We sell household cleaning appliances and want a robot that vacuums and mops, with a station that charges it and empties its dust. Buyers have hard floors, rugs and pets, and want to touch the machine only every few weeks.

1. Volume is 30,000 sets a year. Factory cost should stay under 140 euro a set, with tools spread over three years.
2. The robot must pass under furniture with 95 mm clear and through gaps of 400 mm. It weighs at most 3.5 kg dry.
3. It holds at least 400 ml of dust and 300 ml of water. Its fan gives at least 7 kPa.
4. It runs 40 minutes at full suction, travels at 0.25 m/s or more, and recharges within 6 hours.
5. It finds its way in dark rooms, stops at stairs, and notices a touch from ahead or from a front flank at no more than 5 N.
6. It crosses door sills 15 mm high.
7. The main brush comes out without tools, so that hair can be cut off.
8. The station empties the robot unaided with a suction of 0.18 bar. Its passages let crumbs of 10 mm through, into a throwaway container that takes at least 1.8 l. A blockage can be reached at home with a screwdriver.
9. Robot and station together take at most 500 mm from front to back, 400 mm in width and 450 mm in height.
10. The station runs on 230 V from a European socket, without using its earth, and draws at most 830 W. IEC 60335 applies.
11. The maker is an appliance firm with its own assembly lines. Its suppliers cover machining, castings, sheet and wire work, plastics and rubber by every usual route, printing, converting, electronics and catalogue parts.

**Design reasoning**

## What loads the robot

I plan for 3.1 kg dry and 3.4 kg with water, or 17 N on each drive wheel. The steepest regular climb is the way onto the station, 13°. It takes 3.4 × 9.81 × sin 13° = 7.5 N, or 0.13 N m at each wheel of 35 mm radius. The 15 mm sill is the hardest case. At full suction I count 65 W for the blower, 11 W for the main brush, 11 W for wheels and side brushes, and 5 W for electronics: 92 W.

## Seeing from inside 95 mm

A laser scanner works in the dark. In a turret, its 15 mm head would stand above the lid. With 5 mm of clearance under the furniture, the body could then be only 75 mm high. Each millimetre of height is worth 12 ml of bin, so the bin would fall from about 490 to 370 ml. I put the scanner inside, behind a dark polycarbonate band. The price is a view of about 200° instead of a full circle.

The battery must then lie flat. Eight 18650 cells form a layer 18.8 mm thick, with the main board and scanner above it. They hold 14.4 × 5.2 = 75 Wh, enough for 49 minutes; four cells would give 24.

## Docking under the tower

A tower 153 mm deep behind a robot of 350 mm makes 503 mm, which is too long. So the robot drives nose first into a recess at the tower's foot, and the pair measures 447 mm. The ramp holds it 4° nose up, which leaves room below for a dirt duct. Chocks behind the tyres keep it in place.

## One gear train, four times

A 5,600 rpm brushed motor needs about 56:1 to drive a 70 mm wheel. Two stages of 7.5:1 would need a 90-tooth gear, 54 mm across at module 0.6. With its case it would hang about 5 mm above the floor. Three stages of 12 to 46 teeth give 56:1 in a case that clears the floor by almost 18 mm.

The motor gives about 0.0205 N m/A. At the 0.6 A limit and 60% efficiency, that is 0.0205 × 0.6 × 56 × 0.6 = 0.41 N m. At 85 rpm under load the robot travels at 0.31 m/s. The last mesh carries 0.4 / 0.0138 = 29 N. On a face of 4 mm this gives about 40 MPa in the pinion's teeth, which moulded acetal bears as a peak. The climb gives 13 MPa, under its fatigue limit of 20 or more.

The side brushes use the same pinion and cluster gears. Two moulds thus supply twelve gears per robot, a choice made for the cost aim.

The gear case is also the suspension arm. It drops the wheel 26 mm, and a spring pulls with 12.6 N on a 46.5 mm lever: 12.6 × 46.5 / 60 = 9.8 N on the tyre. The steel axle runs in a sintered bush that reaches into the wheel's dish.

## Keeping the nose down

The tank lies behind the axle. Two steel blocks of 123 g sit 146 mm ahead of it. With a full tank and the mop holder off, I estimate the centre of mass 5 mm ahead of the axle. Without the blocks the balance is 3.3 × 5 − 0.246 × 146 = −19 kg mm, and the nose would lift. On the 13° climb even they don't suffice: the tyres touch 35 × sin 13° = 7.9 mm ahead of the axle, so the nose lifts. The blocks must be heavier.

## A brush that follows the floor

The main brush sits in a deck that floats through 4.5°. A foam gasket on the bin faces the deck's pivot, so it stays squeezed as the deck moves. The brush needs 0.042 N m at 1,300 rpm. Its motor drives it 6:1, and at 2 A gives about 0.1 N m. The guard unclips by hand, and the roller then tilts off its square peg.

## Touch and edges

The bumper floats on two posts. Its springs push with 2.7 N at rest, 3.2 N after the 1.2 mm that trips a light gate, and 4.3 N at the 4 mm stop. A knock on a flank swings it. Two cliff sensors look down 26 mm ahead of the caster's roller, which leaves 0.08 s at full speed.

## From bin to bag

Station suction pulls a flap in the bin's floor open with 18 kPa × 792 mm² = 14 N. Dirt then passes a silicone lip, a floor duct, a riser and an elbow. The duct is 50 mm wide, and its lowest through section, at the intake's front edge, is about 11.5 mm high. A clear cover under the base comes off with six screws.

A moulded riser 294 mm long would lose 5.6 mm of bore to draft. Sawn PVC drain tube has none and needs no mould.

The bag stands above the 800 W motor, so its whole chamber is under suction. That pulls the lid shut with about 370 N, and a small magnet is enough as a latch.

## Mains in a plastic tower

Tower, base plate, motor housing, recess liner and cord clamp are flame-retardant grades. The robot touches only 24 V, on two sprung bronze contacts. The supply gives 30 W, and the charger 1.2 A. Charging while the station empties the robot would take 800 + 30 W and the supply's own losses, more than the 830 W allowed. So a transistor on the control board cuts the contacts off while the suction motor runs, which costs a little charging time.

## Making 30,000 a year

At this volume almost every shell, bracket and gear is injection moulded, mostly in ABS with 2 mm walls and 0.55 to 1° of draft. Acetal serves for gears and the mop holder's catches, EPDM and silicone for mounts and seals. Foam gaskets are die cut, the contacts stamped, the axles cold headed. Motors, blower, scanner, sensors, pump, battery, power supply, bearings and screws are bought.

## Leads, assembly and service

Sockets line the main board's edges, and bundles run over the wheel housings with slack at every moving unit. Drives, blower, bumper and main board go onto the chassis first. Nearly all leads are plugged while the top is off; those of keys and speaker let it hang 70 mm above its place. Eight screws from below close it. The battery has its own hatch. The tower is built aside, plugged while held above the base, and screwed down.

## Check

- Height and width: met, 85.7 mm at the keys and 351 mm at the bumper. The soft side bristles sweep wider.
- Mass: met by estimate, 3.1 kg dry.
- Dust and water: met, about 490 and 340 ml.
- Fan: met by its rating, 8 kPa.
- Running time: to be tested; 49 minutes by energy.
- Speed: met by calculation, 0.31 m/s.
- Recharging: to be tested; 5.2 / 1.2 = 4.3 h plus the taper.
- Dark rooms and stairs: to be tested. The scanner is blind to the rear, and two of the shell's screw bosses cast narrow shadows ahead.
- Touch: to be tested; 3.2 N before friction.
- Sill: missed on a square edge; rounded sills are to be tested. The belly's sloped front rides up, and the skirt of the caster's fork ends 1 mm above the belly, where it can't catch. By itself the roller, 22 mm across, would meet the edge only 1 mm below its own axle. To climb, it would need a push of about 11 times its load of 4 N, and the drive gives 2 × 0.41 / 0.035 = 23 N. So the fork has two runners ahead of the roller that slope down to 4 mm above the floor: the edge then lies 7 mm below the roller's axle, and the push falls to 8.5 / 7 × 4 N = 4.9 N. With the belly carrying the rest, a tyre needs 10 N × 28.7 mm = 0.29 N m, which the drive has, but also a friction coefficient of 28.7 / 20 = 1.4, more than rubber gives. The treads must hook the edge, and may have to be deeper. Before that, the brush guard stops the robot. On a sill less than 89 mm wide the roller is down again before the guard arrives, and the edge, level with the belly, stands 6 mm above the guard's foot. A wider sill still carries the roller, but that lifts the guard by only 15 × 40 / 129 = 4.7 mm, so the edge stands 15 − 4 − 4.7 = 6.3 mm above its foot. The deck gives way by 3 mm. For the rest the guard must lift what the tyres' springs leave of the weight, 33 − 20 = 13 N, on a front that falls 8 mm in 5. Even without friction that takes 13 × 8 / 5 = 21 N, more than tyres pressed down with 20 N can be trusted to grip. Before release the guard needs a flatter front; how to fit it between the brush's mouth and the battery hatch, and still clear the ramp, has to be worked out.
- Main brush without tools: met. The side brushes need a screwdriver.
- Suction of 0.18 bar: to be tested. Crumbs of 10 mm: met, the lowest section being 11.5 mm.
- Container: met, about 2.0 l. The chamber doesn't let the 2.5 l bag fill completely.
- Docked size: met, 447 × 351 × 393 mm, again without the soft bristles.
- Power: to be tested. With the charging contacts off, the motor's 800 W and less than 10 W for the control board make at most 810 W. Earth: not used, met with a two-pin plug and a two-core cord. IEC 60335: to be tested.
- Blockage: met, with six screws.
- A touch only every few weeks: missed when mopping. The pump's 20 ml a minute empty the tank in 17 minutes, and the cloth is washed by hand. Either the station gets water and a cloth washer, or the client must agree to leave mopping out of this aim; that is still to be decided. The bag takes about four full bins; how long that lasts has to be tested.
- Cost: not costed. Shared gears, drain tube and die-cut seals serve it. Parts, work and tools over 90,000 sets must be priced before release.

One more weak spot: with a full tank and no mop holder, the docked nose may press on each contact with only about 0.3 N instead of 1.4 N. With the holder on, rests under it carry the rear. The heavier blocks must mend this too; the mass limit leaves 0.4 kg.

The changes called for before release aren't in the model yet: its brush guard still has the steep front, and its blocks still weigh 123 g.

design.py (build123d, millimetres) builds the pieces and their assembly, and ends with product, the parts list, where each made piece names the folder of its shop programs. Its other words: bodies: what moves as one, the first standing still; joins: how the copies of a body hold; joints: a tree, each at 0 in the pose drawn; stops: copies that meet at the end of a range; couples: gears, screws, belts and cables; followers: pushed along until they touch; springs: their two ends; cables: drawn only; order: each copy with the way it comes from, and how far; show: about six seconds of the product at work; beside: lies by the product; bends: pressed aside as the other moves; limbs: a latch, tab or flap that bends as part of its piece; yearly: how many are made in a year; spec: the ratings, loads, sizes and flows of such a product; drives: what moves each axis. Part 1 of 5:

FILE: design.py
"""Robot vacuum and mop with a built-in laser scanner, docked on its emptying station."""
from functools import cache
from math import acos, asin, atan2, cos, degrees, hypot, pi, radians, sin, tan

from build123d import *


# ---- Moulding and fastening
WALL, DRAFT, DEEP_DRAFT = 2, 1, 0.55
LEAN = tan(radians(DEEP_DRAFT))  # how far a deep wall leans for each mm of height
PILOT, CLEAR, BOSS = 2.3, 3.2, 6.5  # for 2.9 mm thread-forming screws
SMALL_PILOT, SMALL_CLEAR, SMALL_BOSS = 1.75, 2.4, 5  # for 2.2 mm ones
PRESS, PLAY = 0.05, 0.12  # on the diameter of a steel pin in plastic
PIN_SEAT, GLUE = 1.97, 0.1  # the hole that grips a 2 mm pin; play in a glued seat
SIDES = (-1, 1)  # right, left

# ---- Robot, outside: x forward, y left, z up from the floor under its centre
DOCK_TILT, DOCK_LIFT = 4, 21
SKIN_R, HEIGHT = 174.5, 85
FLOOR, DECK = 21, 81  # top of the chassis plate, top of the upper shell
TOP_R, SEAM_X = 163, 43.5  # lid and front panel
SHELL_END_X, BUMPER_END_X = -22.6, -13.7
LIP_R, LIP_TOP = 175.6, 30.5  # the bumper's lower lip
BAND_Z, BAND_TOP_X, BAND_FOOT_X, BAND_R = 64, 47.5, 67, 14
RIM_Z, RIM_STEP, BAND_BORDER, END_R = 80.3, 0.6, 2.7, 2.5  # the stepped rim, which runs on round the band; the corners at the bumper's gap
PANE_Z, PANE_FOOT_Y, PANE_TOP_Y, PANE_X = 31.8, 116.5, 100, 120
SLIT_FOOT, SLIT_TOP, SLIT_W = (93, 37.5), (86.5, 52), 4.5  # line laser openings: y, z
BEZEL_ANGLE, BEZEL_Z, BEZEL_H, BEZEL_FOOT, BEZEL_TOP, BEZEL_RIM = -79, 53, 36, 35, 21, 3.2
GRILLE_ANGLE, GRILLE_TOP, GRILLE_ROWS, GRILLE_RISE, GRILLE_PITCH = 111, 72.5, 15, 3.1, 7.2
GRILLE_FRONT, GRILLE_REAR_TOP, GRILLE_REAR_FOOT = 35, -42.5, -26
SCANNER_X, CAP_R, DISH_R, RIPPLES = 100, 35, 41.5, (45, 48.5, 52)
KEY_Y, KEY_W, KEY_L = 52, 7.2, 19
TANK_TOP, TANK_TOP_X, TANK_FOOT_X = 74, -105, -92
MOP_R, MOP_X, MOP_FOOT, MOP_TOP, CATCH_ANGLE, CATCH_W = 171.5, -71, 3, 16, 128, 21
MOP_HOLE, MOP_HOLE_D = (-81, 9), 2.4  # in its side: x, z

# ---- Robot, inside
PLATE, PLATE_R, DECK_R = FLOOR - WALL, 171.5, 167
BELLY, BELLY_R, BELLY_X = 10, 157, -66  # bottom cover
SHELL_POSTS, POST_TOP = [(-143, 35), (-28, 158), (48, 106), (124, 70)], 63  # the pillars end under the scanner's beam
COVER_SCREWS, COVER_PROP, HATCH_SCREWS = [(-57, 85), (-14, 96), (52, 124), (139, 61)], (-59, 0), [(61, 87), (100, 87)]
PANEL_SCREWS = [(62, 118), (146, 42)]
LID_HINGE, LID_LUG_Y, LID_PIN_Y, LID_OPEN, LID_WALL, LID_EDGE = (39, 81), (144, 152), (139, 157), 100, 2.6, SEAM_X - 0.8
LID_TAIL, LID_TAIL_Y, LID_MAGNET = (15, -1.7), (113, LID_LUG_Y[0] - 0.3), (-150, 0)  # the tail's tip, from the hinge
KEY_BOARD, KEY_BOARD_Z, KEY_SCREW_X, KEY_TRAVEL = (-28, 16, -7, 7), 77.1, 11, 0.25  # above the scanner's beam
BUMPER_TRAVEL, BUMPER_SWING, FLANGE_R, BUMPER_FOOT = 4, 1.4, 162, FLOOR + 0.3
NOSE_POST, FLANK_POST = (146, 52), (0, 156.2)
BUMPER_SPRING = {"y": 32, "x": 134, "fitted": 23.5, "free": 30, "outer": 7, "wire": 0.5, "coils": 11}
FRAME_Z, LASER, RECEIVER_X, INTERRUPTER_X = 29, (129, 88), 153, 128
WEIGHT_L, WEIGHT_W, WEIGHT_H = 40, 18, 22  # the counterweights keep the caster down when the tank is full and the mop is off
BATTERY_X, BATTERY_L, BATTERY_W, CELL_D, HOOD_TOP = 80.5, 148.5, 66, 18.8, 35.5
BOARD_X, BOARD_L, BOARD_W, BOARD_Z, BOARD_T = 89, 58, 156, 41, 1.6
BOARD_SCREWS = [(73, 53), (103, 53)]
SCANNER_Z, BEAM_Z, SCANNER_SCREWS = 53, 69, [(52, 0), (124, -31.5), (124, 31.5)]
CASTER_X, CASTER_TRAIL, CASTER_R, CASTER_TOP, CASTER_SEAT = 136, 7, 11, 37, 24.7
CLIFFS = [(155, 30, 11), (75, 132, 60)]  # x, y, bearing from the nose; the first pair looks down 26 ahead of the caster
CLIFF_L, CLIFF_W = 17, 8
PAD, PAD_SIZE, STRIP_T, STRIP_BEND = (126, 36), 18, 0.4, 1.2
CARPET_SENSOR, SPEAKER = (12, -95), (-92, 120)
CLIFF_SLOT, PAD_SLOT = (70, 94.5), (120, 41)  # each passes its lead's plug
BATTERY_LEAD = (52, -50)
BIN_REED, TANK_REED, MOP_REED, REED_D, REED_L = (-82.5, -70), (-100, -100), (-85, -110), 4, 14  # they tell which of the three is fitted
BIN_MAGNET, TANK_MAGNET = (-66, BIN_REED[1]), (-116, TANK_REED[1])
BIN_X0, BIN_X1, BIN_NOSE, BIN_KNEE, BIN_Y, BIN_TOP, BIN_HOOK_X = -74, -11, 6, 31, 82, 79, -42
INLET_Y, INLET_Z0, INLET_Z1, INLET_LEAN, INLET_GAP = 30, 38.5, 59.5, 23, 4.8  # it faces the deck's pivot, so the floating deck keeps its gasket squeezed
PORT_X0, PORT_X1, PORT_MID, PORT_Y, PORT_FOOT = -47, -25, -46, 18, 4.5  # emptying port, clear of the caster's track
FLAP_T, FLAP_OPEN = 1.5, 70
FILTER_Y, FILTER_H, FILTER_D = 50, 49, 14.5
DUCT_X, DUCT_SCREW, EAR_Z = -76.5, (-89.5, 33), 27
FAN_X, FAN_Z, FAN_R, FAN_EAR, FAN_SEAT = -119, 43, 33, (-126, 37.5), 45.5
OUTLET_X, OUTLET_Z, OUTLET_W, OUTLET_H, OUTLET_Y = -95.5, 56, 15, 22, -42
TANK_X, BAY_X, BAY_Y, TANK_SEAM, FILLER = -105.2, -154, 45, 23.4, (-132, 75)
TANK_LATCH_X, TANK_BARB, TANK_GRIP, VALVE, PUMP, DRIP, WEEP_Y = -165, 1.4, (-131, 70), (-98, 56, 28), (-91, 76), (-90, 102), 60
VALVE_SCREW, PUMP_SCREW = (-87.5, 56), (-91, 91.5)
CATCH_R, CATCH_STUDS, STUD_D, STUD_HEAD, MOP_REST = 161, [(153, -33), (158.5, -33)], 2.9, (4.6, 0.9), (-81, 88)

# ---- Gear train shared by wheels and side brushes: three stages of 12 to 46
MODULE, PINION_TEETH, WHEEL_TEETH, SHIFT, FACE, STEP = 0.6, 12, 46, 0.3, 4, 4.5
CENTRES = MODULE * (PINION_TEETH + WHEEL_TEETH) / 2
FIRST_PLANE, CASE_H, CASE_R, MOTOR_LOBE_R, MOTOR_SCREW = 3, 17.5, 17.3, 14, 8.5
GEAR_PIN = 2

# ---- Wheel module
TRACK, WHEEL_R, WHEEL_W, RIM_R, TREADS = 236, 35, 18, 31, 20
ARM_Y, TRAIN_ANGLE, PIVOT, PIVOT_D, DROP = 128, 162, (-60, 26), 4, 25
HORN_R, HORN_W, HORN_Y = 47.6, 7, 144
ARM_SCREWS = [(-42, -9), (0, 20.5), (19.5, -4)]  # from the axle: forward, up
AXLE_D, AXLE_L, AXLE_HEAD, AXLE_END_D, AXLE_STEP = 3.96, 38.5, (7, 1.2), 3.5, 31
HOUSING = {"x0": -72, "step": -23.5, "x1": 39.5, "y0": 88.5, "y1": 104.5, "y2": 152.5, "roof": 68}
HOUSING_SCREWS = [(-75, 118), (-13, 101.5), (42.5, 146)]
WHEEL_SPRING = {"x": -62.5, "fitted": 75, "free": 32, "outer": 7.5, "wire": 0.7, "coils": 26}  # 10 N on the tyre, and 8 N when it hangs 12 down
MOTOR_LEAD, SWITCH_Y, SWITCH_STROKE = (-56, 97), 133.5, 2  # the switch trips after 0.8 of its 3 mm

# ---- Side brushes
SIDE_BRUSH, SIDE_ANGLE, SIDE_SCREWS = (100, 104), 142, (-20, 61.5)
TUFT_ANGLES, TUFT_Z, TUFT_D, TUFT_REACH, TUFT_TIP = (0, 120, 240), 7.2, 2.4, 79, 0.4  # the tips pass the bumper, ahead and aside
TUFT_KNEE, PARKED = (40, 8), 12 * 360 / WHEEL_TEETH  # the binding ends at the knee: radius, z; docked, a brush stands so far round on its gear

# ---- Main brush
BRUSH_X, BRUSH_R, BRUSH_L, HOOD_R, DECK_Y, DECK_FOOT = 17, 20, 155, 24, 82, 12
DECK_PIVOT, DECK_FLOAT, BITE = (76, 15), 4.5, 0.6  # the bristles reach this far into the floor
DECK_SPRING = {"y": -48, "fitted": 34.8, "free": 52, "outer": 13, "wire": 0.8, "coils": 10}
THROAT_X, THROAT_Z0, THROAT_Z1, THROAT_TOP = 17, 36, 51.5, 63
CORE_R, SLEEVE_R, SPIRAL, ROW_ANGLE, ROLLER_TILT = 10.5, 11.6, 96, 70, 11  # the roller tilts so far on its peg to come out
BRUSH_MODULE, BRUSH_PINION, BRUSH_WHEEL, BRUSH_OUTPUT, BRUSH_ANGLE, BRUSH_CASE_H = 0.8, 14, 42, 28, 72, 13
BRUSH_CLUSTER_X = BRUSH_MODULE * (BRUSH_PINION + BRUSH_OUTPUT) / 2
BRUSH_MOTOR_X = BRUSH_CLUSTER_X + BRUSH_MODULE * (BRUSH_PINION + BRUSH_WHEEL) / 2
BRUSH_MOUNTS, BRUSH_COVER_SCREWS = [(10, 45.6), (36.5, 37.5)], [(9.5, 54), (41, 64), (33.5, 16)]  # x, z
GUARD_FOOT, GUARD_MOUTH, GUARD_LEDGE, GUARD_HOOKS = 4, 16, 24, [(-1, 55), (1, 55)]  # hooks: rear or front wall, y

# ---- Station, outside: sizes at the seam
TOWER_X0, TOWER_X1, TOWER_Y, FRONT_R, BACK_R, TOWER_WALL = 117, 266, 123, 36, 14, 2.4
TOWER_SEAM, TOWER_TOP, STATION_H = 227, 390, 393
RECESS_X, LINER_FOOT, ROOF = 181, 30, [(180.2, 125, 14), (100, 148.5)]
RAMP_TIP, RAMP_Y, RAMP_R, RAMP_SEAM, FLARE = -120, 133, 70, 103, (148, 175)
KERB = [(-58, 15), (-21, 22), (-4, 20), (8, 21), (21, 27.5), (76, 33.7), (RAMP_SEAM, 35.7)]
LID_X0, LID_X1, LID_Y, LID_R = 129, 256, 118.5, 16
CORD_NOTCH = (260.5, 104, 23, 33)  # from x, from y, between two heights
BEACON_PANEL = (87, 47, 93)  # sunk in the recess's back: half its width at foot and top, and its top

# ---- Station, inside
BASE_Z, BASE_TOP, BASE_X0, BASE_Y = 1, 3, -66, 119.5
TOWER_POSTS, TOWER_POST_Z = [(194, 111), (253, 88)], 112
RAMP_SCREWS, UPPER_SCREWS = [(10, 92), (162, 113)], [(128, 70), (259, 60)]
FEET = [(-35, 100), (236, 112)]
LANE_Y, LANE_TOE, LANE_END = (98, 130.5), (-100, 1.1), -20  # the wheels' lanes run out to the floor
RIBS_X, RIBS_Y = range(-86, 83, 28), (-TRACK / 2, 0, 60, TRACK / 2)
INTAKE, COLLAR_Z, ROOF_Z, LIP_TOP_Z = (-48, -23, 22), 0.8, -2.3, PORT_FOOT + 0.7  # heights over the plane of the docked tyres
DUCT_START, DUCT_ANGLE, DUCT_RUN, DUCT_W, DUCT_FOOT, DUCT_TOP = (-35, PORT_MID), -7, (-18, 268.5), 50, 6.5, 21
COVER_T, COVER_SEAT, COVER_EARS = 2.5, 4.5, [(20, 33.5), (137, 33.5), (254, 33.5)]  # the duct's cover; along and across the duct
RISER, RISER_D, RISER_WALL, RISER_SEAT, ELBOW_Z, ELBOW_SEAT, SPIGOT_D = (212, -82), 32, 1.5, 14, 335, 20, 29
RISER_LEAD, RISER_LEAD_L = 0.7, 2  # the chamfer that takes its foot through the O-ring
MOTOR, MOTOR_FOOT, MOTOR_TOP, MOTOR_R, MOTOR_KEY = (196, 18), 144, 245, 52.5, 24  # its square end takes the starting torque
CUP_SCREW, CHAMBER_SCREW = (25, 57), (42, 48)  # from the motor's axis
CHAMBER, CHAMBER_R, CHAMBER_WALL, CHAMBER_FOOT, CHAMBER_FLANGE, CHAMBER_TOP = (132, 248, -62, 115), 14, 2.6, 252.7, 382, 388
COLLAR_W, COLLAR_FOOT, COLLAR_TOP = 44, 300, 372
STATION_HINGE, STATION_LUG_Y, STATION_STRIP_X, STATION_OPEN = (253.5, 388), 62, 259.4, 102
STATION_LID_WALL, STATION_TAIL, STATION_TAIL_Y, KEEPER = 3, (9.2, -3.8), 55, (141, -73)  # the tail's tip, from the hinge
VENT_Z, VENT_ROWS, VENT_RISE, VENT_Y = 70, 10, 6, (-45, -15, 15, 45)
SUPPLY, SUPPLY_HOLES, ELECTRICS_Z = (216, 60), (22.25, 34.95), 11
CONTROL, CONTROL_L, CONTROL_W, CONTROL_HOLES = (222, -4), 72, 50, (32, 21)
CONTACT_X, CONTACT_Z, CONTACT_W, CONTACT_HOLE, CONTACT_FREE = 172, 26.8, 8, 6, 12  # free, its arm stands 12 degrees steeper: 1.4 N on the pad
CONTACT_T, CONTACT_BEND, CONTACT_PATH = 0.5, 1.8, [(31.3, 40), (17.8, -80), (9, 0)]  # straight length, then the bend that follows
CORD_CLAMP, CLAMP_SCREW, CORD_Z, CORD_D, GROMMET_W = (228, 114), 7, 8, 6.4, 11
BEACON_Z, LAMP_Z, REED, PLUG = 72, 195, (142, -90), (CORD_CLAMP[0], 330)
DECK_HOLES, PRESSURE_TAP = [(150, -85), (172, -66)], (150, -52)

# ---- Sockets on the boards: reference, kind, x, y, turn
PACK, POWER, TWO, FOUR, EIGHT, MAINS = "Battery socket", "Blower socket", "Two-way socket", "Four-way socket", "Eight-way socket", "Mains socket"
SOCKET_KINDS = {PACK: (3, 3.96), POWER: (6, 2.5), TWO: (2, 2), FOUR: (4, 2), EIGHT: (8, 2), MAINS: (2, 7.92)}  # ways, pitch
SOCKET_SIZES = {2: (4.5, 8), 2.5: (5.75, 9.8), 3.96: (8.5, 16.5), 7.92: (8.5, 16.5)}  # JST PH, XH and VH by pitch: width, and height with the plug
SOCKETS = {
    "battery": ("J1", PACK, 65.5, -26, 90), "fan": ("J8", POWER, 64.5, -43, 90), "wall": ("J15", FOUR, 64, -58, 90), "carpet": ("J21", FOUR, 64, -69, 90),
    "scanner": ("J10", FOUR, 64, 31, 90), "speaker": ("J20", TWO, 64, 43, 90), "pump": ("J9", TWO, 64, 52, 90), "main brush": ("J7", FOUR, 64, 63, 90),
    "right wheel": ("J3", EIGHT, 78, -74, 0), "right side brush": ("J5", TWO, 91.5, -74, 0), "right cliffs": ("J18", FOUR, 101, -74, 0), "presence": ("J22", FOUR, 112, -74, 0),
    "left wheel": ("J4", EIGHT, 78, 74, 0), "left side brush": ("J6", TWO, 91.5, 74, 0), "left cliffs": ("J19", FOUR, 101, 74, 0), "receiver": ("J16", FOUR, 112, 74, 0),
    "right front": ("J13", FOUR, 114, -63, 90), "right key": ("J11", FOUR, 114, -52, 90), "right pad": ("J17", TWO, 114, -42, 90),
    "left front": ("J14", FOUR, 114, 63, 90), "left key": ("J12", FOUR, 114, 52, 90), "left pad": ("J2", TWO, 114, 42, 90),
}
CONTROL_SOCKETS = {
    "supply out": ("J1", TWO, -31.5, 11, 90), "contacts": ("J2", TWO, -31.5, 2, 90), "lid switch": ("J3", TWO, -31.5, -7, 90), "beacon and lamp": ("J4", FOUR, -20, 21, 0),
    "cord": ("J5", MAINS, 30.5, 4, 90), "supply in": ("J6", MAINS, 9.5, 4, 90), "motor": ("J7", MAINS, 20, 4, 90),
}
KEY_SOCKET, PRESSURE_SENSOR = ("J1", FOUR, -23, 0, 90), (-20, -19)

ADD, CUT, KEEP = Mode.ADD, Mode.SUBTRACT, Mode.INTERSECT
HERE = Location()
DOCKED = Pos(0, 0, DOCK_LIFT) * Rot(0, -DOCK_TILT, 0)


# ======== Outlines and features

def both(*places):
    """Each place and its mirror image across the centre line."""
    return [(x, side * y) for x, y in places for side in SIDES]


def corners(centre, half):
    return [(centre[0] + i * half[0], centre[1] + j * half[1]) for i in SIDES for j in SIDES]


def polar(r, angle):
    return r * cos(radians(angle)), r * sin(radians(angle))


def rosette(centre, r):
    """A place and six more round it."""
    return [centre] + [(centre[0] + x, centre[1] + y) for x, y in (polar(r, 60 * k) for k in range(6))]


def frame(origin, x_dir, z_dir):
    return Plane(origin, x_dir=x_dir, z_dir=z_dir).location


def rect(x0, x1, y0, y1, r=0):
    with BuildSketch() as outline:
        with Locations(((x0 + x1) / 2, (y0 + y1) / 2)):
            Rectangle(abs(x1 - x0), abs(y1 - y0))
        if r:
            fillet(outline.vertices(), r)
    return outline.sketch


def around(place, length, width, r=0):
    return rect(place[0] - length / 2, place[0] + length / 2, place[1] - width / 2, place[1] + width / 2, r)


def disc(place, d):
    with BuildSketch() as outline:
        with Locations(tuple(place[:2])):
            Circle(d / 2)
    return outline.sketch


def poly(*points):
    """A closed outline; a third number rounds that corner."""
    flat = [p[:2] for p in points]
    area = sum(a[0] * b[1] - b[0] * a[1] for a, b in zip(flat, flat[1:] + flat[:1]))
    with BuildSketch() as outline:
        Polygon(*(flat if area > 0 else flat[::-1]), align=None)
        for x, y, r in (p for p in points if len(p) > 2):
            fillet(outline.vertices().sort_by_distance((x, y, 0))[0], r)
    return outline.sketch


def symmetric(*points):
    """An outline from its left half."""
    return poly(*points, *[(p[0], -p[1], *p[2:]) for p in points[::-1]])


def belt(*lobes):
    """The outline of a band round circles (x, y, r), listed anticlockwise."""
    ways = [degrees(atan2(b[1] - a[1], b[0] - a[0]) - acos((a[2] - b[2]) / hypot(b[0] - a[0], b[1] - a[1]))) for a, b in zip(lobes, lobes[1:] + lobes[:1])]
    on = lambda lobe, angle: Vector(*lobe[:2]) + Vector(*polar(lobe[2], angle))
    with BuildSketch() as outline:
        with BuildLine():
            for k, lobe in enumerate(lobes):
                sweep = (ways[k] - ways[k - 1]) % 360
                ThreePointArc(on(lobe, ways[k - 1]), on(lobe, ways[k - 1] + sweep / 2), on(lobe, ways[k]))
                Line(on(lobe, ways[k]), on(lobes[(k + 1) % len(lobes)], ways[k]))
        make_face()
    return outline.sketch


def segment(r, x):
    """The part of a disc round the robot's centre that lies behind x."""
    with BuildSketch() as outline:
        Circle(r)
        add(rect(x, r + 1, -r - 1, r + 1), mode=CUT)
    return outline.sketch


@cache
def teeth(module, count, shift, gap_first):
    """Involute teeth at 20 degrees, thinned for backlash."""
    pitch, pressure = module * count / 2, radians(20)
    base, root, tip = pitch * cos(pressure), pitch - module * (1.25 - shift), pitch + module * (1 + shift)
    involute = lambda a: tan(a) - a
    thickness = module * (pi / 2 + 2 * shift * tan(pressure) - 0.1)
    half = lambda r: degrees(thickness / (2 * pitch) + involute(pressure) - involute(acos(min(base / r, 1))))
    radii = (root, pitch + module * shift * 0.5, tip)
    with BuildSketch() as outline:
        with BuildLine():
            for k in range(count):
                at, after = ((k + n + gap_first / 2) * 360 / count for n in (0, 1))
                for side in SIDES:
                    ThreePointArc(*[polar(r, at + side * half(r)) for r in radii])
                Line(polar(tip, at - half(tip)), polar(tip, at + half(tip)))
                Line(polar(root, at + half(root)), polar(root, after - half(root)))
        make_face()
    return outline.sketch


def drafted(outlines, z0, z1, mode=ADD, draft=DRAFT, at=HERE):
    """Extrudes outlines from z0 to z1; they narrow by the draft on the way."""
    solids = []
    for outline in outlines if isinstance(outlines, list) else [outlines]:
        face = outline.face() if outline.face().normal_at().Z > 0 else -outline.face()
        solid = extrude(face, abs(z1 - z0), taper=draft, mode=Mode.PRIVATE).solid()
        solids.append(at * Pos(0, 0, z0) * (solid if z1 > z0 else solid.mirror(Plane.XY)))
    add(solids, mode=mode)


def deep(outlines, z0, z1, mode=ADD, at=HERE):
    drafted(outlines, z0, z1, mode, DEEP_DRAFT, at)


def straight(outlines, z0, z1, mode=ADD, at=HERE):
    drafted(outlines, z0, z1, mode, 0, at)


def posts(places, d, z0, z1, mode=ADD, at=HERE):
    """Round bosses or cored holes, widest at z0."""
    deep([disc(p, d) for p in places], z0, z1, mode, at)


def holes(places, d, z0, z1, at=HERE):
    straight([disc(p, d) for p in places], z0, z1, CUT, at)


def pins(places, d, z0, z1, at=HERE):
    straight([disc(p, d) for p in places], z0, z1, ADD, at)


SIDE_VIEW = frame((0, 0, 0), (1, 0, 0), (0, -1, 0))  # outlines in x and z
FRONT_VIEW = frame((0, 0, 0), (0, 1, 0), (1, 0, 0))  # outlines in y and z


def across(outlines, y0, y1, mode=ADD):
    """Extrudes outlines drawn in x and z from y0 to y1."""
    straight(outlines, -y0, -y1, mode, SIDE_VIEW)


def turned(*profile, mode=ADD, at=HERE):
    """Revolves a profile of (radius, z) points."""
    add(at * revolve(SIDE_VIEW * poly(*profile).face(), Axis.Z, mode=Mode.PRIVATE).solid(), mode=mode)


def screw_tubes(places, z0, top, d=11):
    """Hollow pillars on a plate whose top is z0; a screw goes up inside each."""
    posts(places, d, z0, top)
    posts(places, d - 3.4, z0 - WALL, top - WALL, CUT)
    holes(places, CLEAR, top - WALL, top)


def pillars(places, z0, top):
    """Tall bosses on a plate whose top is z0, cored from below; a screw goes down into each."""
    posts(places, 7.6, z0, top)
    posts(places, PILOT + 0.1, top, top - 9, CUT)
    posts(places, 4.4, z0 - WALL, top - 10.5, CUT)


def skin(z):
    """Radius of the robot's side."""
    return SKIN_R - (z - FLOOR) * LEAN


def skin_cone(inset=0.0, z0=FLOOR - 5, z1=HEIGHT + 5, mode=ADD, at=HERE):
    turned((0, z0), (skin(z0) - inset, z0), (skin(z1) - inset, z1), (0, z1), mode=mode, at=at)


def handed(part, side):
    """A piece drawn for the left side, or its mirror image for the right."""
    return part if side > 0 else mirror(part, about=Plane.XZ)


# ======== Where the units lie in the robot

ARMS = {s: frame((0, s * ARM_Y, WHEEL_R), (1, 0, 0), (0, s, 0)) for s in SIDES}
WHEEL_TRAINS = {s: ARMS[s] * Rot(0, 0, -s * TRAIN_ANGLE) for s in SIDES}
SIDE_TOP = FLOOR + WALL + CASE_H
SIDE_TRAINS = {s: frame((SIDE_BRUSH[0], s * SIDE_BRUSH[1], SIDE_TOP), (*polar(1, s * SIDE_ANGLE), 0), (0, 0, -1)) for s in SIDES}
TRAINS = [*WHEEL_TRAINS.values(), *SIDE_TRAINS.values()]
BRUSH_TRAIN = frame((BRUSH_X, DECK_Y, BRUSH_R), (cos(radians(BRUSH_ANGLE)), 0, sin(radians(BRUSH_ANGLE))), (0, 1, 0))
ROLLER = frame((BRUSH_X, -BRUSH_L / 2, BRUSH_R), BRUSH_TRAIN.x_axis.direction, (0, 1, 0))
BEZEL = frame((*polar(SKIN_R, BEZEL_ANGLE), BEZEL_Z), (*polar(1, BEZEL_ANGLE + 90), 0), (*polar(1, BEZEL_ANGLE), 0))
DUCT = frame((DUCT_X, 0, FLOOR), (0, -1, 0), (-1, 0, 0))
SLEEVE = frame((OUTLET_X, OUTLET_Y, OUTLET_Z), (1, 0, 0), (0, -1, 0))
FILTER = Pos(BIN_X0 + WALL + (BIN_TOP - FLOOR - WALL) * LEAN + 2, 0, FLOOR + WALL + 0.2) * Rot(0, -DEEP_DRAFT, 0) * FRONT_VIEW
HORN = (PIVOT[0] - HORN_R * sin(radians(DROP / 2)), PIVOT[1] + HORN_R * cos(radians(DROP / 2)))  # swings evenly about the upright
SWITCH_X = 2 * PIVOT[0] - HORN[0] + 2 - SWITCH_STROKE + 8.4  # the horn's peg presses the plunger 1.2 past the point where it trips
DROP_SWITCHES = {s: frame((SWITCH_X, s * SWITCH_Y, HORN[1] - 2.9), (0, 1, 0), (0, 0, 1)) for s in SIDES}
BIN_FRONT = Pos(BIN_X1, 0, BIN_KNEE) * Rot(0, INLET_LEAN, 0) * FRONT_VIEW
INLET_FOOT, INLET_TOP = ((z - BIN_KNEE) / cos(radians(INLET_LEAN)) for z in (INLET_Z0, INLET_Z1))  # up the bin's slope
TRUNNIONS = Pos(DECK_PIVOT[0], 0, DECK_PIVOT[1])
THROAT = TRUNNIONS * Rot(0, -DECK_FLOAT / 2, 0) * TRUNNIONS.inverse() * BIN_FRONT * Pos(0, 0, INLET_GAP)  # square to the gasket at half the float
RUN = Pos(*DUCT_START) * Rot(0, 0, DUCT_ANGLE)  # along the station's floor duct
WEIGHT_PLACES = [Pos(x, y, FRAME_Z + WALL) * Rot(0, 0, degrees(atan2(y, x))) for x, y in both(NOSE_POST)]
CLIFF_PLACES = [Pos(x, s * y, 0) * Rot(0, 0, s * angle) for x, y, angle in CLIFFS for s in SIDES]


def on_brush_case(places):
    """Places in the robot's x and z, as seen on the brush's gear case."""
    return [tuple((BRUSH_TRAIN.inverse() * Pos(x, DECK_Y, z)).position)[:2] for x, z in places]


# ======== Robot body

def housing_plan(inset, side=1):
    h = HOUSING
    return poly(*[(x, side * y) for x, y in [(h["x0"] + inset, h["y0"] + inset), (h["step"] - inset, h["y0"] + inset), (h["step"] - inset, h["y1"] + inset),
                                             (h["x1"] - inset, h["y1"] + inset), (h["x1"] - inset, h["y2"] - inset), (h["x0"] + inset, h["y2"] - inset)]])


def battery_plan(grow):
    return around((BATTERY_X, 0), BATTERY_W + 2 * grow, BATTERY_L + 2 * grow, 1 + grow)


def port(ahead, behind, wide, r):
    """An outline round the emptying port."""
    return PORT_X0 - behind, PORT_X1 + ahead, PORT_MID - PORT_Y - wide, PORT_MID + PORT_Y + wide, r


REEDS = [BIN_REED, TANK_REED, MOP_REED]
DECK_FRONT = BRUSH_X + HOOD_R + 3.2  # front edge of the brush opening
SIDE_SCREW_PLACES = [tuple((t * Pos(x, 0, 0)).position)[:2] for t in SIDE_TRAINS.values() for x in SIDE_SCREWS]


def make_chassis():
    """The plate that carries every module"""
    spring_x, spring_y = BUMPER_SPRING["x"], BUMPER_SPRING["y"]
    with BuildPart() as chassis:
        pins([(0, 0)], 2 * PLATE_R, PLATE, FLOOR)
        # Battery hood, with the main board's bosses
        drafted(battery_plan(2.6), FLOOR, HOOD_TOP)
        drafted(battery_plan(0.7), PLATE, HOOD_TOP - WALL, CUT)
        posts(both(*BOARD_SCREWS), SMALL_BOSS, HOOD_TOP, BOARD_Z)
        posts(both(*BOARD_SCREWS), SMALL_PILOT + 0.05, BOARD_Z, BOARD_Z - 6, CUT)
        straight(around((BATTERY_LEAD[0] + 1, BATTERY_LEAD[1]), 11.6, 14.5, 1), HOOD_TOP - WALL, HOOD_TOP, CUT)  # the plug comes out with the battery
        # Caster dome and socket
        caster = Pos(CASTER_X, 0, 0)
        turned((0, FLOOR), (20, FLOOR), (19.8, 27.5), (5.4, 27.5), (5.2, CASTER_TOP), (0, CASTER_TOP), at=caster)
        drafted(rect(CASTER_X - 21, CASTER_X - 16, -9, 9), FLOOR, 27.5)  # ties it to the hood
        turned((0, PLATE), (18.2, PLATE), (18, 25.5), (5.2, 25.5), (5.2, CASTER_SEAT), (3.15, CASTER_SEAT), (3.03, CASTER_TOP), (0, CASTER_TOP), mode=CUT, at=caster)
        # Bin well
        for s in SIDES:
            deep([rect(BIN_X0 - 3.6, BIN_X1 + 2.3, s * (BIN_Y + 3), s * (BIN_Y + 5.6)), rect(BIN_X0 - 3.6, BIN_X0 - 1, s * (FILTER_Y + 4.5), s * (BIN_Y + 5.6))], FLOOR, DECK - WALL - 0.2)
            deep(rect(BIN_X1 + 0.1, BIN_X1 + 2.3, s * 64, s * (BIN_Y + 5.6)), FLOOR, BIN_KNEE - 1)
        # Pillars
        screw_tubes(both(*SHELL_POSTS), FLOOR, POST_TOP)
        pillars(SCANNER_SCREWS[:1], HOOD_TOP, SCANNER_Z)
        pillars(SCANNER_SCREWS[1:], FLOOR, SCANNER_Z)
        pillars(both(FAN_EAR), FLOOR, FAN_SEAT)
        posts(both(DUCT_SCREW) + [VALVE_SCREW, PUMP_SCREW], SMALL_BOSS, FLOOR, EAR_Z)
        posts(both(DUCT_SCREW) + [VALVE_SCREW, PUMP_SCREW], SMALL_PILOT + 0.05, EAR_Z, FLOOR - 0.8, CUT)
        posts(REEDS, REED_D + 3.2, FLOOR, FLOOR + 5)
        holes(REEDS, REED_D + GLUE, FLOOR, FLOOR + 5)
        posts(both(FLANK_POST), 4, FLOOR, FLOOR + 3.5)  # stop the bumper's swing
        drafted([around((PIVOT[0], s * (HOUSING["y2"] + 1.6)), 8, 1.6) for s in SIDES], FLOOR, PIVOT[1] + 3)  # keep the wheels' pivot pins in
        posts(both(NOSE_POST), 6, FLOOR, FRAME_Z)
        posts(both(NOSE_POST), PILOT + 0.1, FRAME_Z, FLOOR - 0.5, CUT)
        # Troughs for the bumper's springs
        for s in SIDES:
            drafted([rect(spring_x - WALL, spring_x + 18.5, s * spring_y + k * 3.7, s * spring_y + k * 5.3) for k in SIDES] + [rect(spring_x - WALL, spring_x, s * spring_y - 5, s * spring_y + 5)],
                    FLOOR, FRAME_Z - 0.1)
        # Seats of pump and valve, drip nozzle, guides and latch of the tank
        straight([disc(PUMP, 24.4), around(VALVE, 14.2, 14.2)], FLOOR, FLOOR + 3)
        straight([disc(PUMP, 21.3), around(VALVE, 12.2, 11.2)], FLOOR, FLOOR + 3, CUT)
        posts([DRIP], 3.6, FLOOR, FLOOR + 7)
        posts([DRIP], 1.7, PLATE, FLOOR + 7, CUT)
        straight([rect(BAY_X + 8, TANK_X - 3, s * (BAY_Y - 0.4), s * (BAY_Y - 2.2)) for s in SIDES], FLOOR, FLOOR + 2.4)
        across(poly((TANK_LATCH_X - 3.1, FLOOR), (TANK_LATCH_X - 0.6, FLOOR + TANK_BARB), (TANK_LATCH_X, FLOOR + TANK_BARB), (TANK_LATCH_X + 1.15, FLOOR)), -7, 7)  # lets go at 25 N
        # Underneath: a prop and bosses for the covers, forks for the deck's trunnions
        drafted(disc(COVER_PROP, 5), PLATE, BELLY + WALL + 0.1)
        posts(both(*COVER_SCREWS, *HATCH_SCREWS), SMALL_BOSS, PLATE, BELLY + 3.6)
        posts(both(*COVER_SCREWS, *HATCH_SCREWS), SMALL_PILOT + 0.05, BELLY + 3.6, PLATE + 0.6, CUT)
        drafted([around((DECK_PIVOT[0], s * (DECK_Y + 2.3)), 9, 4) for s in SIDES], PLATE, BELLY + WALL + 0.1)
        fork = poly((DECK_PIVOT[0] - 2.2, BELLY), (DECK_PIVOT[0] + 2.2, BELLY), (DECK_PIVOT[0] + 2.08, DECK_PIVOT[1] + 2.1), (DECK_PIVOT[0] - 2.08, DECK_PIVOT[1] + 2.1))
        across(fork, -DECK_Y - 5, DECK_Y + 5, CUT)
        # Openings
        straight([housing_plan(WALL, s) for s in SIDES] + [rect(BIN_X1 + 3, DECK_FRONT, -DECK_Y - 1, DECK_Y + 1), rect(BIN_X1 + 0.7, 0, -63, 63), rect(0, DECK_FRONT, DECK_Y, DECK_Y + 17.6),
                  rect(*port(4, 8, 4, 2))] + [rect(-PLATE_R - 1, TANK_LATCH_X + 21, s * 9, s * 10.5) for s in SIDES]
                 + [Rot(0, 0, s * CATCH_ANGLE) * rect(CATCH_R - 3.5, CATCH_R + 2.3, -4, 4) for s in SIDES] + [around(p, 28, 22, 8) for p in both((TANK_GRIP[0] - 5, TANK_GRIP[1]))], PLATE, FLOOR, CUT)
        straight([around(p, 12, 7, 1) for p in both(CLIFF_SLOT) + [CARPET_SENSOR]] + [around(p, 6, 8, 1) for p in both(PAD_SLOT)], PLATE, FLOOR, CUT)
        holes(both(*HOUSING_SCREWS) + SIDE_SCREW_PLACES, CLEAR, PLATE, FLOOR)
        holes(both(SIDE_BRUSH), 11.3, PLATE, FLOOR)
    return chassis.part


def spring_peg(z0, z1):
    """A hollow peg in one end of the deck's spring."""
    place = [(BRUSH_X, DECK_SPRING["y"])]
    posts(place, DECK_SPRING["outer"] - 2.2, z0, z1)
    posts(place, DECK_SPRING["outer"] - 5, z1, z0, CUT)


def shell_room():
    with BuildPart() as room:
        skin_cone(2.2, z1=DECK - WALL)
    return room.part


def grille_slots():
    """Staggered slots through the rear wall, which shrink to dots toward the grille's edges."""
    slots, along = [], lambda u: SKIN_R * cos(radians(GRILLE_ANGLE) - asin(u / SKIN_R))
    for row in range(GRILLE_ROWS):
        rear = GRILLE_REAR_TOP + (GRILLE_REAR_FOOT - GRILLE_REAR_TOP) * row / (GRILLE_ROWS - 1)
        u, z = GRILLE_FRONT - row % 2 * GRILLE_PITCH / 2, GRILLE_TOP - row * GRILLE_RISE
        while u > rear:
            half, inside = min(2.4, 0.9 + 0.125 * min(GRILLE_FRONT - u, u - rear)), polar(DECK_R, degrees(acos(along(u) / DECK_R)))[1]
            slot = extrude(SIDE_VIEW * rect(along(u - half), along(u + half), z - 0.75, z + 0.75).face(), 7, both=True, mode=Mode.PRIVATE).solid()
            slots += [Pos(0, s * (inside + 7), 0) * slot for s in SIDES]
            u -= GRILLE_PITCH
    return slots


def tank_side(gap):
    """Side view of the opening that the tank's face fills, less a gap."""
    slope = (TANK_FOOT_X - TANK_TOP_X) / (TANK_TOP + 0.5 - FLOOR)
    at = lambda z: (TANK_FOOT_X - gap - (z - FLOOR) * slope, z)
    return poly(at(FLOOR - 6), at(TANK_TOP + 0.5 - gap), (-200, TANK_TOP + 0.5 - gap), (-200, FLOOR - 6))


def tail_pocket(side, grow, top, mode):
    """The lid's tail swings down in it, and stops on its rear wall."""
    (hinge_x, hinge_z), (y0, y1) = LID_HINGE, LID_TAIL_Y
    stop = (Rot(0, LID_OPEN, 0) * Pos(LID_TAIL[0], 0, LID_TAIL[1])).position.X - grow
    r = hypot(*LID_TAIL) + 0.5 + grow
    with BuildPart() as pocket:
        across(Pos(hinge_x, hinge_z) * poly((stop - 0.2, 0), (stop + 0.02, -r), (0.42 * r, -r), (r, -0.42 * r), (r + 0.1, 0)), side * 100, side * 170)
        drafted(rect(0, 100, side * (y0 - 0.5 - grow), side * (y1 + 0.5 + grow)), top, 60, KEEP)
    add(pocket.part, mode=mode)


def make_upper_shell():
    under, (hinge_x, hinge_z), trough_y, trough_z = DECK - WALL, LID_HINGE, LID_PIN_Y[1] + 1.9, LID_HINGE[1] - 4.6
    key_screws = both((SCANNER_X - KEY_SCREW_X, KEY_Y), (SCANNER_X + KEY_SCREW_X, KEY_Y))
    with BuildPart() as shell:
        # Rear wall, with its stepped rim round the sunken channel
        turned((0, FLOOR), (SKIN_R, FLOOR), (skin(RIM_Z - 0.8), RIM_Z - 0.8), (173.3, RIM_Z), (173.25, 84), (172.4, HEIGHT), (170.6, HEIGHT), (170, DECK), (0, DECK))
        add(shell_room(), mode=CUT)
        for s in SIDES:
            deep(rect(SHELL_END_X - 2.6, SHELL_END_X + 0.5, s * (DECK_R - 2.4), s * 171.2), under, FLOOR + 6)
        across(poly((-200, FLOOR), (SHELL_END_X, FLOOR), (SHELL_END_X + (HEIGHT - FLOOR) * LEAN, HEIGHT, END_R), (-200, HEIGHT)), -200, 200, KEEP)
        across(tank_side(0), -200, 200, CUT)
        # Top, and the tongues that close the gap behind the bumper and hold its ends down
        pins([(0, 0)], 2 * DECK_R, under, DECK)
        deep([rect(SHELL_END_X - 1, 0, s * (DECK_R - 2.6), s * DECK_R) for s in SIDES], DECK, BUMPER_FOOT + WALL + 0.3)
        # Trough in which the lid's edge dips, and the lid's lugs, which are tied to its rear wall
        drafted(rect(hinge_x - 5, hinge_x + 7.4, -trough_y - 1.8, trough_y + 1.8, 3), under, trough_z - 1.5)
        for s in SIDES:
            tail_pocket(s, WALL, under, ADD)
            tail_pocket(s, 0, DECK, CUT)
        drafted(rect(hinge_x - 3.2, hinge_x + 5.6, -trough_y, trough_y, 1.2), DECK, trough_z, CUT)
        for s in SIDES:
            with BuildPart():
                across([belt((hinge_x, hinge_z, 2.1), (hinge_x, trough_z, 2.2)), rect(hinge_x - 4, hinge_x, trough_z, DECK)], s * 140, s * 160)
                drafted(rect(30, 50, s * LID_LUG_Y[0], s * LID_LUG_Y[1]), trough_z, HEIGHT, KEEP)
            across(disc(LID_HINGE, PIN_SEAT), s * LID_LUG_Y[0], s * 170, CUT)
        # Bosses and openings
        posts(both(*SHELL_POSTS), BOSS, under, POST_TOP)
        posts(both(*SHELL_POSTS), PILOT + 0.1, POST_TOP, under, CUT)
        posts(key_screws, SMALL_BOSS, under, KEY_BOARD_Z)
        posts(key_screws, SMALL_BOSS, DECK, HEIGHT - WALL - 0.2)
        posts(key_screws, SMALL_PILOT + 0.05, KEY_BOARD_Z, HEIGHT, CUT)
        posts(both(*PANEL_SCREWS), 9, under, under - 4)
        posts(both(*PANEL_SCREWS), SMALL_BOSS + 0.4, DECK, under - 2, CUT)
        holes(both(*PANEL_SCREWS), SMALL_CLEAR, under - 4, under - 2)
        spring_peg(under, under - 4)
        drafted([rect(-172, TANK_LATCH_X + 8, s * 12 - 0.8, s * 12 + 0.8) for s in SIDES], under, TANK_TOP + 0.15)  # hold the tank down on its latch
        pins([LID_MAGNET], 9, under - 1.5, under)
        holes([LID_MAGNET], 6 + GLUE, DECK - 2, DECK)
        pins([SPEAKER], 31, under - 2.5, under)
        holes([SPEAKER], 28.1, under - 2.5, under)
        holes(rosette(SPEAKER, 7.5), 4, under, DECK)
        straight([rect(BIN_X0 - 1, BIN_NOSE + 1, -BIN_Y - 3, BIN_Y + 3, 3), rect(0, BIN_NOSE + 7, -INLET_Y - 7, INLET_Y + 7, 3), disc((SCANNER_X, 0), 2 * DISH_R + 1)]
                 + [around(p, 7.4, 12.4, 0.5) for p in both((SCANNER_X, KEY_Y))], under, DECK, CUT)
        add(grille_slots(), mode=CUT)
    return shell.part


def lug_pockets():
    """The lid's underside makes room for the shell's lugs."""
    with BuildPart() as pockets:
        drafted([rect(LID_HINGE[0] - 2.7, SEAM_X + 2, s * (LID_LUG_Y[0] - 0.3), s * (LID_LUG_Y[1] + 0.3)) for s in SIDES], LID_HINGE[1] - 2.5, LID_HINGE[1] + 3)
    return pockets.part


def make_lid():
    under, edge, (hinge_x, hinge_z) = HEIGHT - LID_WALL, LID_EDGE, LID_HINGE
    tip, low = hinge_x + LID_TAIL[0], hinge_z + LID_TAIL[1]
    with BuildPart() as lid:
        turned((0, under), (TOP_R - 1.8, under), (TOP_R - 1.7, DECK), (TOP_R, DECK), (TOP_R - 0.1, HEIGHT - 0.6), (TOP_R - 0.7, HEIGHT), (0, HEIGHT))
        across(poly((edge - 7, DECK - 1), (edge - 7, under), (edge, under), (edge, HEIGHT - 0.5), (edge - 0.5, HEIGHT), (edge - 0.5, 90), (200, 90), (200, DECK - 1)), -200, 200, CUT)
        # Ribs, of which one holds the bin down; the magnet's seat; at each hinge a fork on a pad, and a tail that stops the open lid
        straight([rect(x, x + 1.2, -y, y) for x, y in ((-120, 100), (-80, 132), (-14, 152))] + [disc(LID_MAGNET, 8.6)], DECK + 0.2, under)
        holes([LID_MAGNET], 6 + GLUE, DECK, DECK + 2.1)
        knuckle = Pos(*LID_HINGE) * poly((-2.45, 2.5), (-2.4, -2.4, 2.3), (2.4, -2.4, 2.3), (2.45, 2.5))
        for s in SIDES:
            across(poly((hinge_x - 28, under), (hinge_x - 2, DECK + 0.2), (hinge_x - 2, under)), s * LID_TAIL_Y[0], s * LID_PIN_Y[1])
            across(knuckle, s * LID_TAIL_Y[0], s * LID_PIN_Y[1])
            across(rect(hinge_x, tip, low, 2 * hinge_z - low), s * LID_TAIL_Y[0], s * LID_TAIL_Y[1])
            across(disc(LID_HINGE, 2 + PLAY), s * (LID_PIN_Y[0] - 0.5), s * 170, CUT)
        add(lug_pockets(), mode=CUT)
    return lid.part


def make_front_panel():
    under, centre = HEIGHT - WALL, Pos(SCANNER_X, 0, 0)
    with BuildPart() as panel:
        turned((0, under), (TOP_R - 1.8, under), (TOP_R - 1.7, DECK), (TOP_R, DECK), (TOP_R - 0.1, HEIGHT - 0.6), (TOP_R - 0.7, HEIGHT), (0, HEIGHT))
        across(poly((SEAM_X + 3, DECK - 1), (SEAM_X + 3, under), (SEAM_X + 1, under), (SEAM_X + 0.5, under + 0.5), (SEAM_X + 0.5, 90), (-200, 90), (-200, DECK - 1)), -200, 200, CUT)
        # Dish round the cap, its ripples, and the seam through the keys
        turned((0, 77), (CAP_R + 1.8, 77), (CAP_R + 2, 80.6), (DISH_R + 0.5, under), (0, under), at=centre)
        turned((0, 76), (CAP_R + 0.15, 76), (CAP_R + 0.3, 82.4), (DISH_R, HEIGHT), (0, HEIGHT), mode=CUT, at=centre)
        for r in RIPPLES:
            turned((r - 0.6, HEIGHT), (r, HEIGHT - 0.15), (r + 0.6, HEIGHT), mode=CUT, at=centre)
        straight([rect(SCANNER_X - 0.35, SCANNER_X + 0.35, s * (KEY_Y + 5), s * 200) for s in SIDES], HEIGHT - 0.5, HEIGHT, CUT)
        straight([around(p, KEY_W + 0.6, KEY_L + 0.6, 1.2) for p in both((SCANNER_X, KEY_Y))], under - 1, HEIGHT, CUT)
        # Ledges under the cap, screw bosses
        straight([centre * Rot(0, 0, a) * rect(CAP_R - 2.6, CAP_R + 1, -4, 4) for a in (60, 180, 300)], 79.5, 81.5)
        posts(both(*PANEL_SCREWS), SMALL_BOSS, under, DECK - 4)
        posts(both(*PANEL_SCREWS), SMALL_PILOT + 0.05, DECK - 4, under, CUT)
    return panel.part


def make_scanner_cap():
    with BuildPart() as cap:
        turned((0, HEIGHT - WALL), (CAP_R - 1.6, HEIGHT - WALL), (CAP_R - 1.5, 81.5), (CAP_R, 81.5), (CAP_R - 0.05, HEIGHT - 0.5), (CAP_R - 0.5, HEIGHT), (0, HEIGHT))
        for angle in (0, 120, 240):  # hooks
            hook = poly((CAP_R - 1.1, 82), (CAP_R - 1, 74.8), (CAP_R - 0.1, 74.8), (CAP_R + 0.6, 76.4), (CAP_R + 0.6, 76.9), (CAP_R + 0.08, 76.9), (CAP_R + 0.02, 82))
            straight(hook, -1.5, 1.5, at=Rot(0, 0, angle) * SIDE_VIEW)
    return cap.part


def make_key():
    under = HEIGHT - WALL
    with BuildPart() as key:
        straight(around((0, 0), KEY_W + 4, KEY_L - 3, 1), DECK + 0.6, under - 0.2)  # captive, with play both ways
        drafted(around((0, 0), KEY_W, KEY_L, 1), DECK + 1.3, HEIGHT + 0.5)
        straight(around((0, 0), KEY_W - 3, KEY_L - 6), DECK, under + 0.7, CUT)
        posts([(0, 0)], 3.4, under + 0.7, KEY_BOARD_Z + 5)
    return key.part


def bumper_room():
    with BuildPart() as room:
        turned((0, BUMPER_FOOT + WALL), (171.3, BUMPER_FOOT + WALL), (171.95, HEIGHT + 5), (0, HEIGHT + 5))
    return room.part


def band_side(gap):
    return poly((BAND_TOP_X + gap, HEIGHT + 1), (BAND_TOP_X + gap, HEIGHT - 2), (BAND_FOOT_X + gap, BAND_Z, BAND_R), (200, BAND_Z), (200, HEIGHT + 1))


def front_pane(gap, mode):
    """The trapezoid under the laser band; it widens toward the front, for the slide."""
    grow = (180 - PANE_X) * tan(radians(DRAFT)) - gap
    slope = (PANE_FOOT_Y - PANE_TOP_Y) / (BAND_Z - PANE_Z)
    drafted(poly(*[(s * (PANE_FOOT_Y + grow * 1.6 - rise * slope), PANE_Z - grow + rise) for s, rise in ((-1, 0), (1, 0), (1, 36), (-1, 36))]), 180, PANE_X, mode, at=FRONT_VIEW)


def bezel_plan(inset):
    foot, top, h, r = BEZEL_FOOT / 2 - 1.2 * inset, BEZEL_TOP / 2 - 0.83 * inset, BEZEL_H / 2 - inset, 5 - inset
    return poly((-foot, -h, r), (foot, -h, r), (top, h, r), (-top, h, r))

def make_bumper():
    """It slides back on both posts for a knock from ahead, and swings about the far post for one from the side."""
    top, (post_x, post_y) = BUMPER_FOOT + WALL, NOSE_POST
    pad_x, high = BUMPER_SPRING["x"] + BUMPER_SPRING["fitted"], FRAME_Z - 0.3
    with BuildPart() as bumper:
        turned((FLANGE_R, BUMPER_FOOT), (LIP_R, BUMPER_FOOT), (LIP_R - 0.1, LIP_TOP - 1.5), (skin(LIP_TOP), LIP_TOP), (skin(83), 83), (173.2, HEIGHT), (FLANGE_R, HEIGHT))
        add(bumper_room(), mode=CUT)
        across(poly((BUMPER_END_X, BUMPER_FOOT), (200, BUMPER_FOOT), (200, HEIGHT), (BUMPER_END_X + (HEIGHT - BUMPER_FOOT) * LEAN, HEIGHT, END_R)), -200, 200, KEEP)
        with BuildPart(mode=CUT):  # the rim's step, and the border round the band
            border = BAND_Z - BAND_BORDER
            across(poly((-50, RIM_Z), (BAND_TOP_X - 1.5, RIM_Z, 8), (BAND_FOOT_X - 1.5, border, BAND_R), (200, border), (200, 90), (-50, 90)), -200, 200)
            skin_cone(RIM_STEP, mode=CUT)
        across(band_side(0), -200, 200, CUT)
        front_pane(0, CUT)
        straight(bezel_plan(0.7), -8, 8, CUT, Pos(BEZEL.position) * Pos(-0.2, 0, 0) * SIDE_VIEW)
        # Slotted tabs that guide and stop it, spring pads, flags for the interrupters
        for s in SIDES:
            straight(rect(post_x - 7.5, post_x + 14, s * (post_y - 6), s * (post_y + 6)), BUMPER_FOOT, top)
            drafted([rect(post_x - 7.5, post_x - 5.5, s * (post_y - 6), s * (post_y + 6)), around((pad_x + 1.25, s * BUMPER_SPRING["y"]), 2.5, 6.6)], BUMPER_FOOT, high)
            drafted(rect(INTERRUPTER_X + 0.2, post_x - 6, s * post_y - 0.8, s * post_y + 0.8), BUMPER_FOOT, 26)
            deep(rect(post_x - 3, post_x + 3 + BUMPER_TRAVEL, s * post_y - 3.2, s * post_y + 3.2, 2.9), high, BUMPER_FOOT, CUT)
            straight(side_outline(-5), SIDE_TOP - top, SIDE_TOP - BUMPER_FOOT, CUT, SIDE_TRAINS[s])  # room to move by the side brush's drive
    return bumper.part


def make_laser_window():
    with BuildPart() as window:
        turned((171.4, BAND_Z), (173.8, BAND_Z), (173.6, 82.5), (172.9, HEIGHT), (171.62, HEIGHT))
        across(band_side(0.05), -200, 200, KEEP)
    return window.part


def make_front_window():
    """Drawn with its z toward the robot's front."""
    upright = FRONT_VIEW.inverse()
    with BuildPart() as pane:
        skin_cone(0.2, z1=BAND_Z - 0.15)
        skin_cone(2.3, mode=CUT)
        front_pane(0.05, KEEP)
    with BuildPart() as window:
        add(upright * pane.part)
        for s in SIDES:
            drafted(belt((s * SLIT_FOOT[0], SLIT_FOOT[1], SLIT_W / 2), (s * SLIT_TOP[0], SLIT_TOP[1], SLIT_W / 2)), 156, 140, CUT)
    return window.part


def make_bezel():
    with BuildPart() as bezel:
        drafted(bezel_plan(0), -2, 2)
        skin_cone(-1.05, mode=KEEP, at=BEZEL.inverse())
        skin_cone(-0.02, mode=CUT, at=BEZEL.inverse())
        drafted(bezel_plan(1.3), -0.6, -5)
        with BuildPart():
            drafted(bezel_plan(1.3), 1, -0.6, draft=0)
            skin_cone(-0.5, mode=KEEP, at=BEZEL.inverse())
        drafted(bezel_plan(BEZEL_RIM), 1.5, -5, CUT)
    return bezel.part


def make_side_window():
    with BuildPart() as window:
        straight(bezel_plan(BEZEL_RIM + 0.15), -2.2, 1)
        skin_cone(-0.3, mode=KEEP, at=BEZEL.inverse())
    return window.part


def make_front_frame():
    """Holds the bumper down, covers its springs and carries the front sensors"""
    top = FRAME_Z + WALL
    seats = [(p, 14, 12) for p in both(LASER)] + [((RECEIVER_X, 0), 10, 18)]
    with BuildPart() as plate:
        straight(symmetric((161, 14, 6), (156, 42, 20), (139, 80, 20), (138, 96, 3), (120, 96, 3), (120, 79, 2), (131.5, 77, 2), (131.5, 62, 2), (123, 60, 2), (123, 45, 2), (129.5, 43, 2)), FRAME_Z, top)
        straight([around(p, l + 3, w + 3) for p, l, w in seats], top, top + 3)
        straight([around(p, l + GLUE, w + GLUE) for p, l, w in seats], top, top + 3, CUT)
        for place in WEIGHT_PLACES:  # a rib keeps each counterweight from turning
            drafted(rect(-WEIGHT_W / 2 - 1.7, -WEIGHT_W / 2 - 0.2, -12, 12), 0, 3, at=place)
        straight(rect(125, CASTER_X + 6.5, -6.5, 6.5, 3), FRAME_Z, top, CUT)
        holes(both(NOSE_POST), CLEAR, FRAME_Z, top)
        holes(both((INTERRUPTER_X, NOSE_POST[1])), 3.5, FRAME_Z, top)
    return plate.part


def make_counterweight():
    """Flat bar, on the front frame under its screw"""
    with BuildPart() as weight:
        straight(around((0, 0), WEIGHT_W, WEIGHT_L), 0, WEIGHT_H)
        holes([(0, 0)], CLEAR, 0, WEIGHT_H)
    return weight.part


def cover_cups(places, mode=ADD):
    """Sunken seats for the screws of the bottom cover."""
    posts(places, 8.4, BELLY + 1, BELLY + 3.6)
    holes(places, 5, BELLY, BELLY + 2)
    holes(places, SMALL_CLEAR, BELLY, BELLY + 3.6)


def hatch_plan(gap):
    x0, x1, wide, half = DECK_FRONT + gap, BATTERY_X + BATTERY_W / 2 + 1 - gap, BATTERY_L / 2 + 1 - gap, 7.25 - gap
    ears = [corner for x, y in HATCH_SCREWS for corner in ((x - half, wide, 3 + gap), (x - half, y + 5.5 - gap, 4 - gap), (x + half, y + 5.5 - gap, 4 - gap), (x + half, wide, 3 + gap))]
    return symmetric((x0, wide), *ears, (x1, wide, 2))


def make_bottom_cover():
    inside = BELLY + WALL
    well = lambda grow, wider=0: rect(*port(4 + grow, 3.5 + grow, 4 + grow + wider, 2 + grow))
    with BuildPart() as cover:
        turned((0, BELLY), (BELLY_R, BELLY), (168, PLATE - 1), (168, PLATE), (0, PLATE))
        drafted(rect(BELLY_X, 200, -200, 200), PLATE, BELLY, KEEP, 5)
        with BuildPart(mode=CUT):
            turned((0, inside), (BELLY_R - 0.7, inside), (166, PLATE - 0.8), (166, PLATE), (0, PLATE))
            drafted(rect(BELLY_X + WALL, 200, -200, 200), PLATE, BELLY, KEEP, 5)
        # Emptying port, with the land on which the station's lip seals
        drafted(well(9.4, 2), inside, PORT_FOOT, draft=8)
        chamfer(cover.edges().group_by(Axis.Z)[0], 1)  # rides onto the lip
        drafted(well(7.4, 2), inside, PORT_FOOT + WALL, CUT, 8)
        drafted(well(1.8), PORT_FOOT + WALL, PLATE - 0.1)
        drafted(well(0), PORT_FOOT, PLATE, CUT)
        # Sensor seats, saddles for the deck's trunnions, screw seats
        for at in CLIFF_PLACES:
            drafted(around((0, 0), CLIFF_W + 4, CLIFF_L + 4, 1.5), inside + 4, BELLY, at=at)
            drafted(around((0, 0), CLIFF_W + 0.3, CLIFF_L + 0.3), inside + 4, BELLY, CUT, at=at)
        pins([CARPET_SENSOR], 15, inside, inside + 1)
        holes([CARPET_SENSOR], 12 + GLUE, BELLY, inside + 1)
        straight([around((DECK_PIVOT[0], s * (DECK_Y + 2.3)), 3.8, 3.6) for s in SIDES], inside, DECK_PIVOT[1] - 2.05)
        cover_cups(both(*COVER_SCREWS))
        # Openings for wheels, deck, battery, caster, brushes and the pads' tabs
        drafted([rect(-56, WHEEL_R + 2.5, s * (TRACK / 2 - 11), s * 151, 9) for s in SIDES], PLATE, BELLY, CUT)
        straight([rect(BIN_X1, DECK_FRONT + 0.5, -DECK_Y - 1, DECK_Y + 1), rect(0, DECK_FRONT + 0.5, DECK_Y, DECK_Y + 18), hatch_plan(0), disc((CASTER_X, 0), 39.5)], BELLY, inside, CUT)
        holes(both(SIDE_BRUSH), 14.5, BELLY, inside)
        posts(both(*SHELL_POSTS[1:]), 8, BELLY, PLATE - 0.5, CUT)  # the shell's screws go in through these, after all leads are plugged
        straight([around((PAD[0] + k * (PAD_SIZE / 2 - 0.1), s * PAD[1]), 1.2, PAD_SIZE + 0.4) for s in SIDES for k in SIDES], BELLY, inside, CUT)
        across([poly((PAD[0] + k * (PAD_SIZE / 2 - 1.7), BELLY), (PAD[0] + k * PAD_SIZE / 2, BELLY), (PAD[0] + k * PAD_SIZE / 2, BELLY + 1)) for k in SIDES], PAD[1] - 9.2, PAD[1] + 9.2, CUT)
        across([poly((PAD[0] + k * (PAD_SIZE / 2 - 1.7), BELLY), (PAD[0] + k * PAD_SIZE / 2, BELLY), (PAD[0] + k * PAD_SIZE / 2, BELLY + 1)) for k in SIDES], -PAD[1] - 9.2, -PAD[1] + 9.2, CUT)
    return cover.part


def make_battery_hatch():
    with BuildPart() as hatch:
        straight(hatch_plan(0.25), BELLY, BELLY + WALL)
        cover_cups(both(*HATCH_SCREWS))
    return hatch.part


def make_charging_pad():
    """A plated channel, bonded under the bottom cover; a lead is soldered to one leg"""
    half, r = PAD_SIZE / 2, STRIP_BEND
    with BuildPart() as pad:
        across(poly((-half, 5), (-half, 0, r + STRIP_T), (half, 0, r + STRIP_T), (half, 5), (half - STRIP_T, 5), (half - STRIP_T, STRIP_T, r), (STRIP_T - half, STRIP_T, r), (STRIP_T - half, 5)), -half, half)
    return pad.part
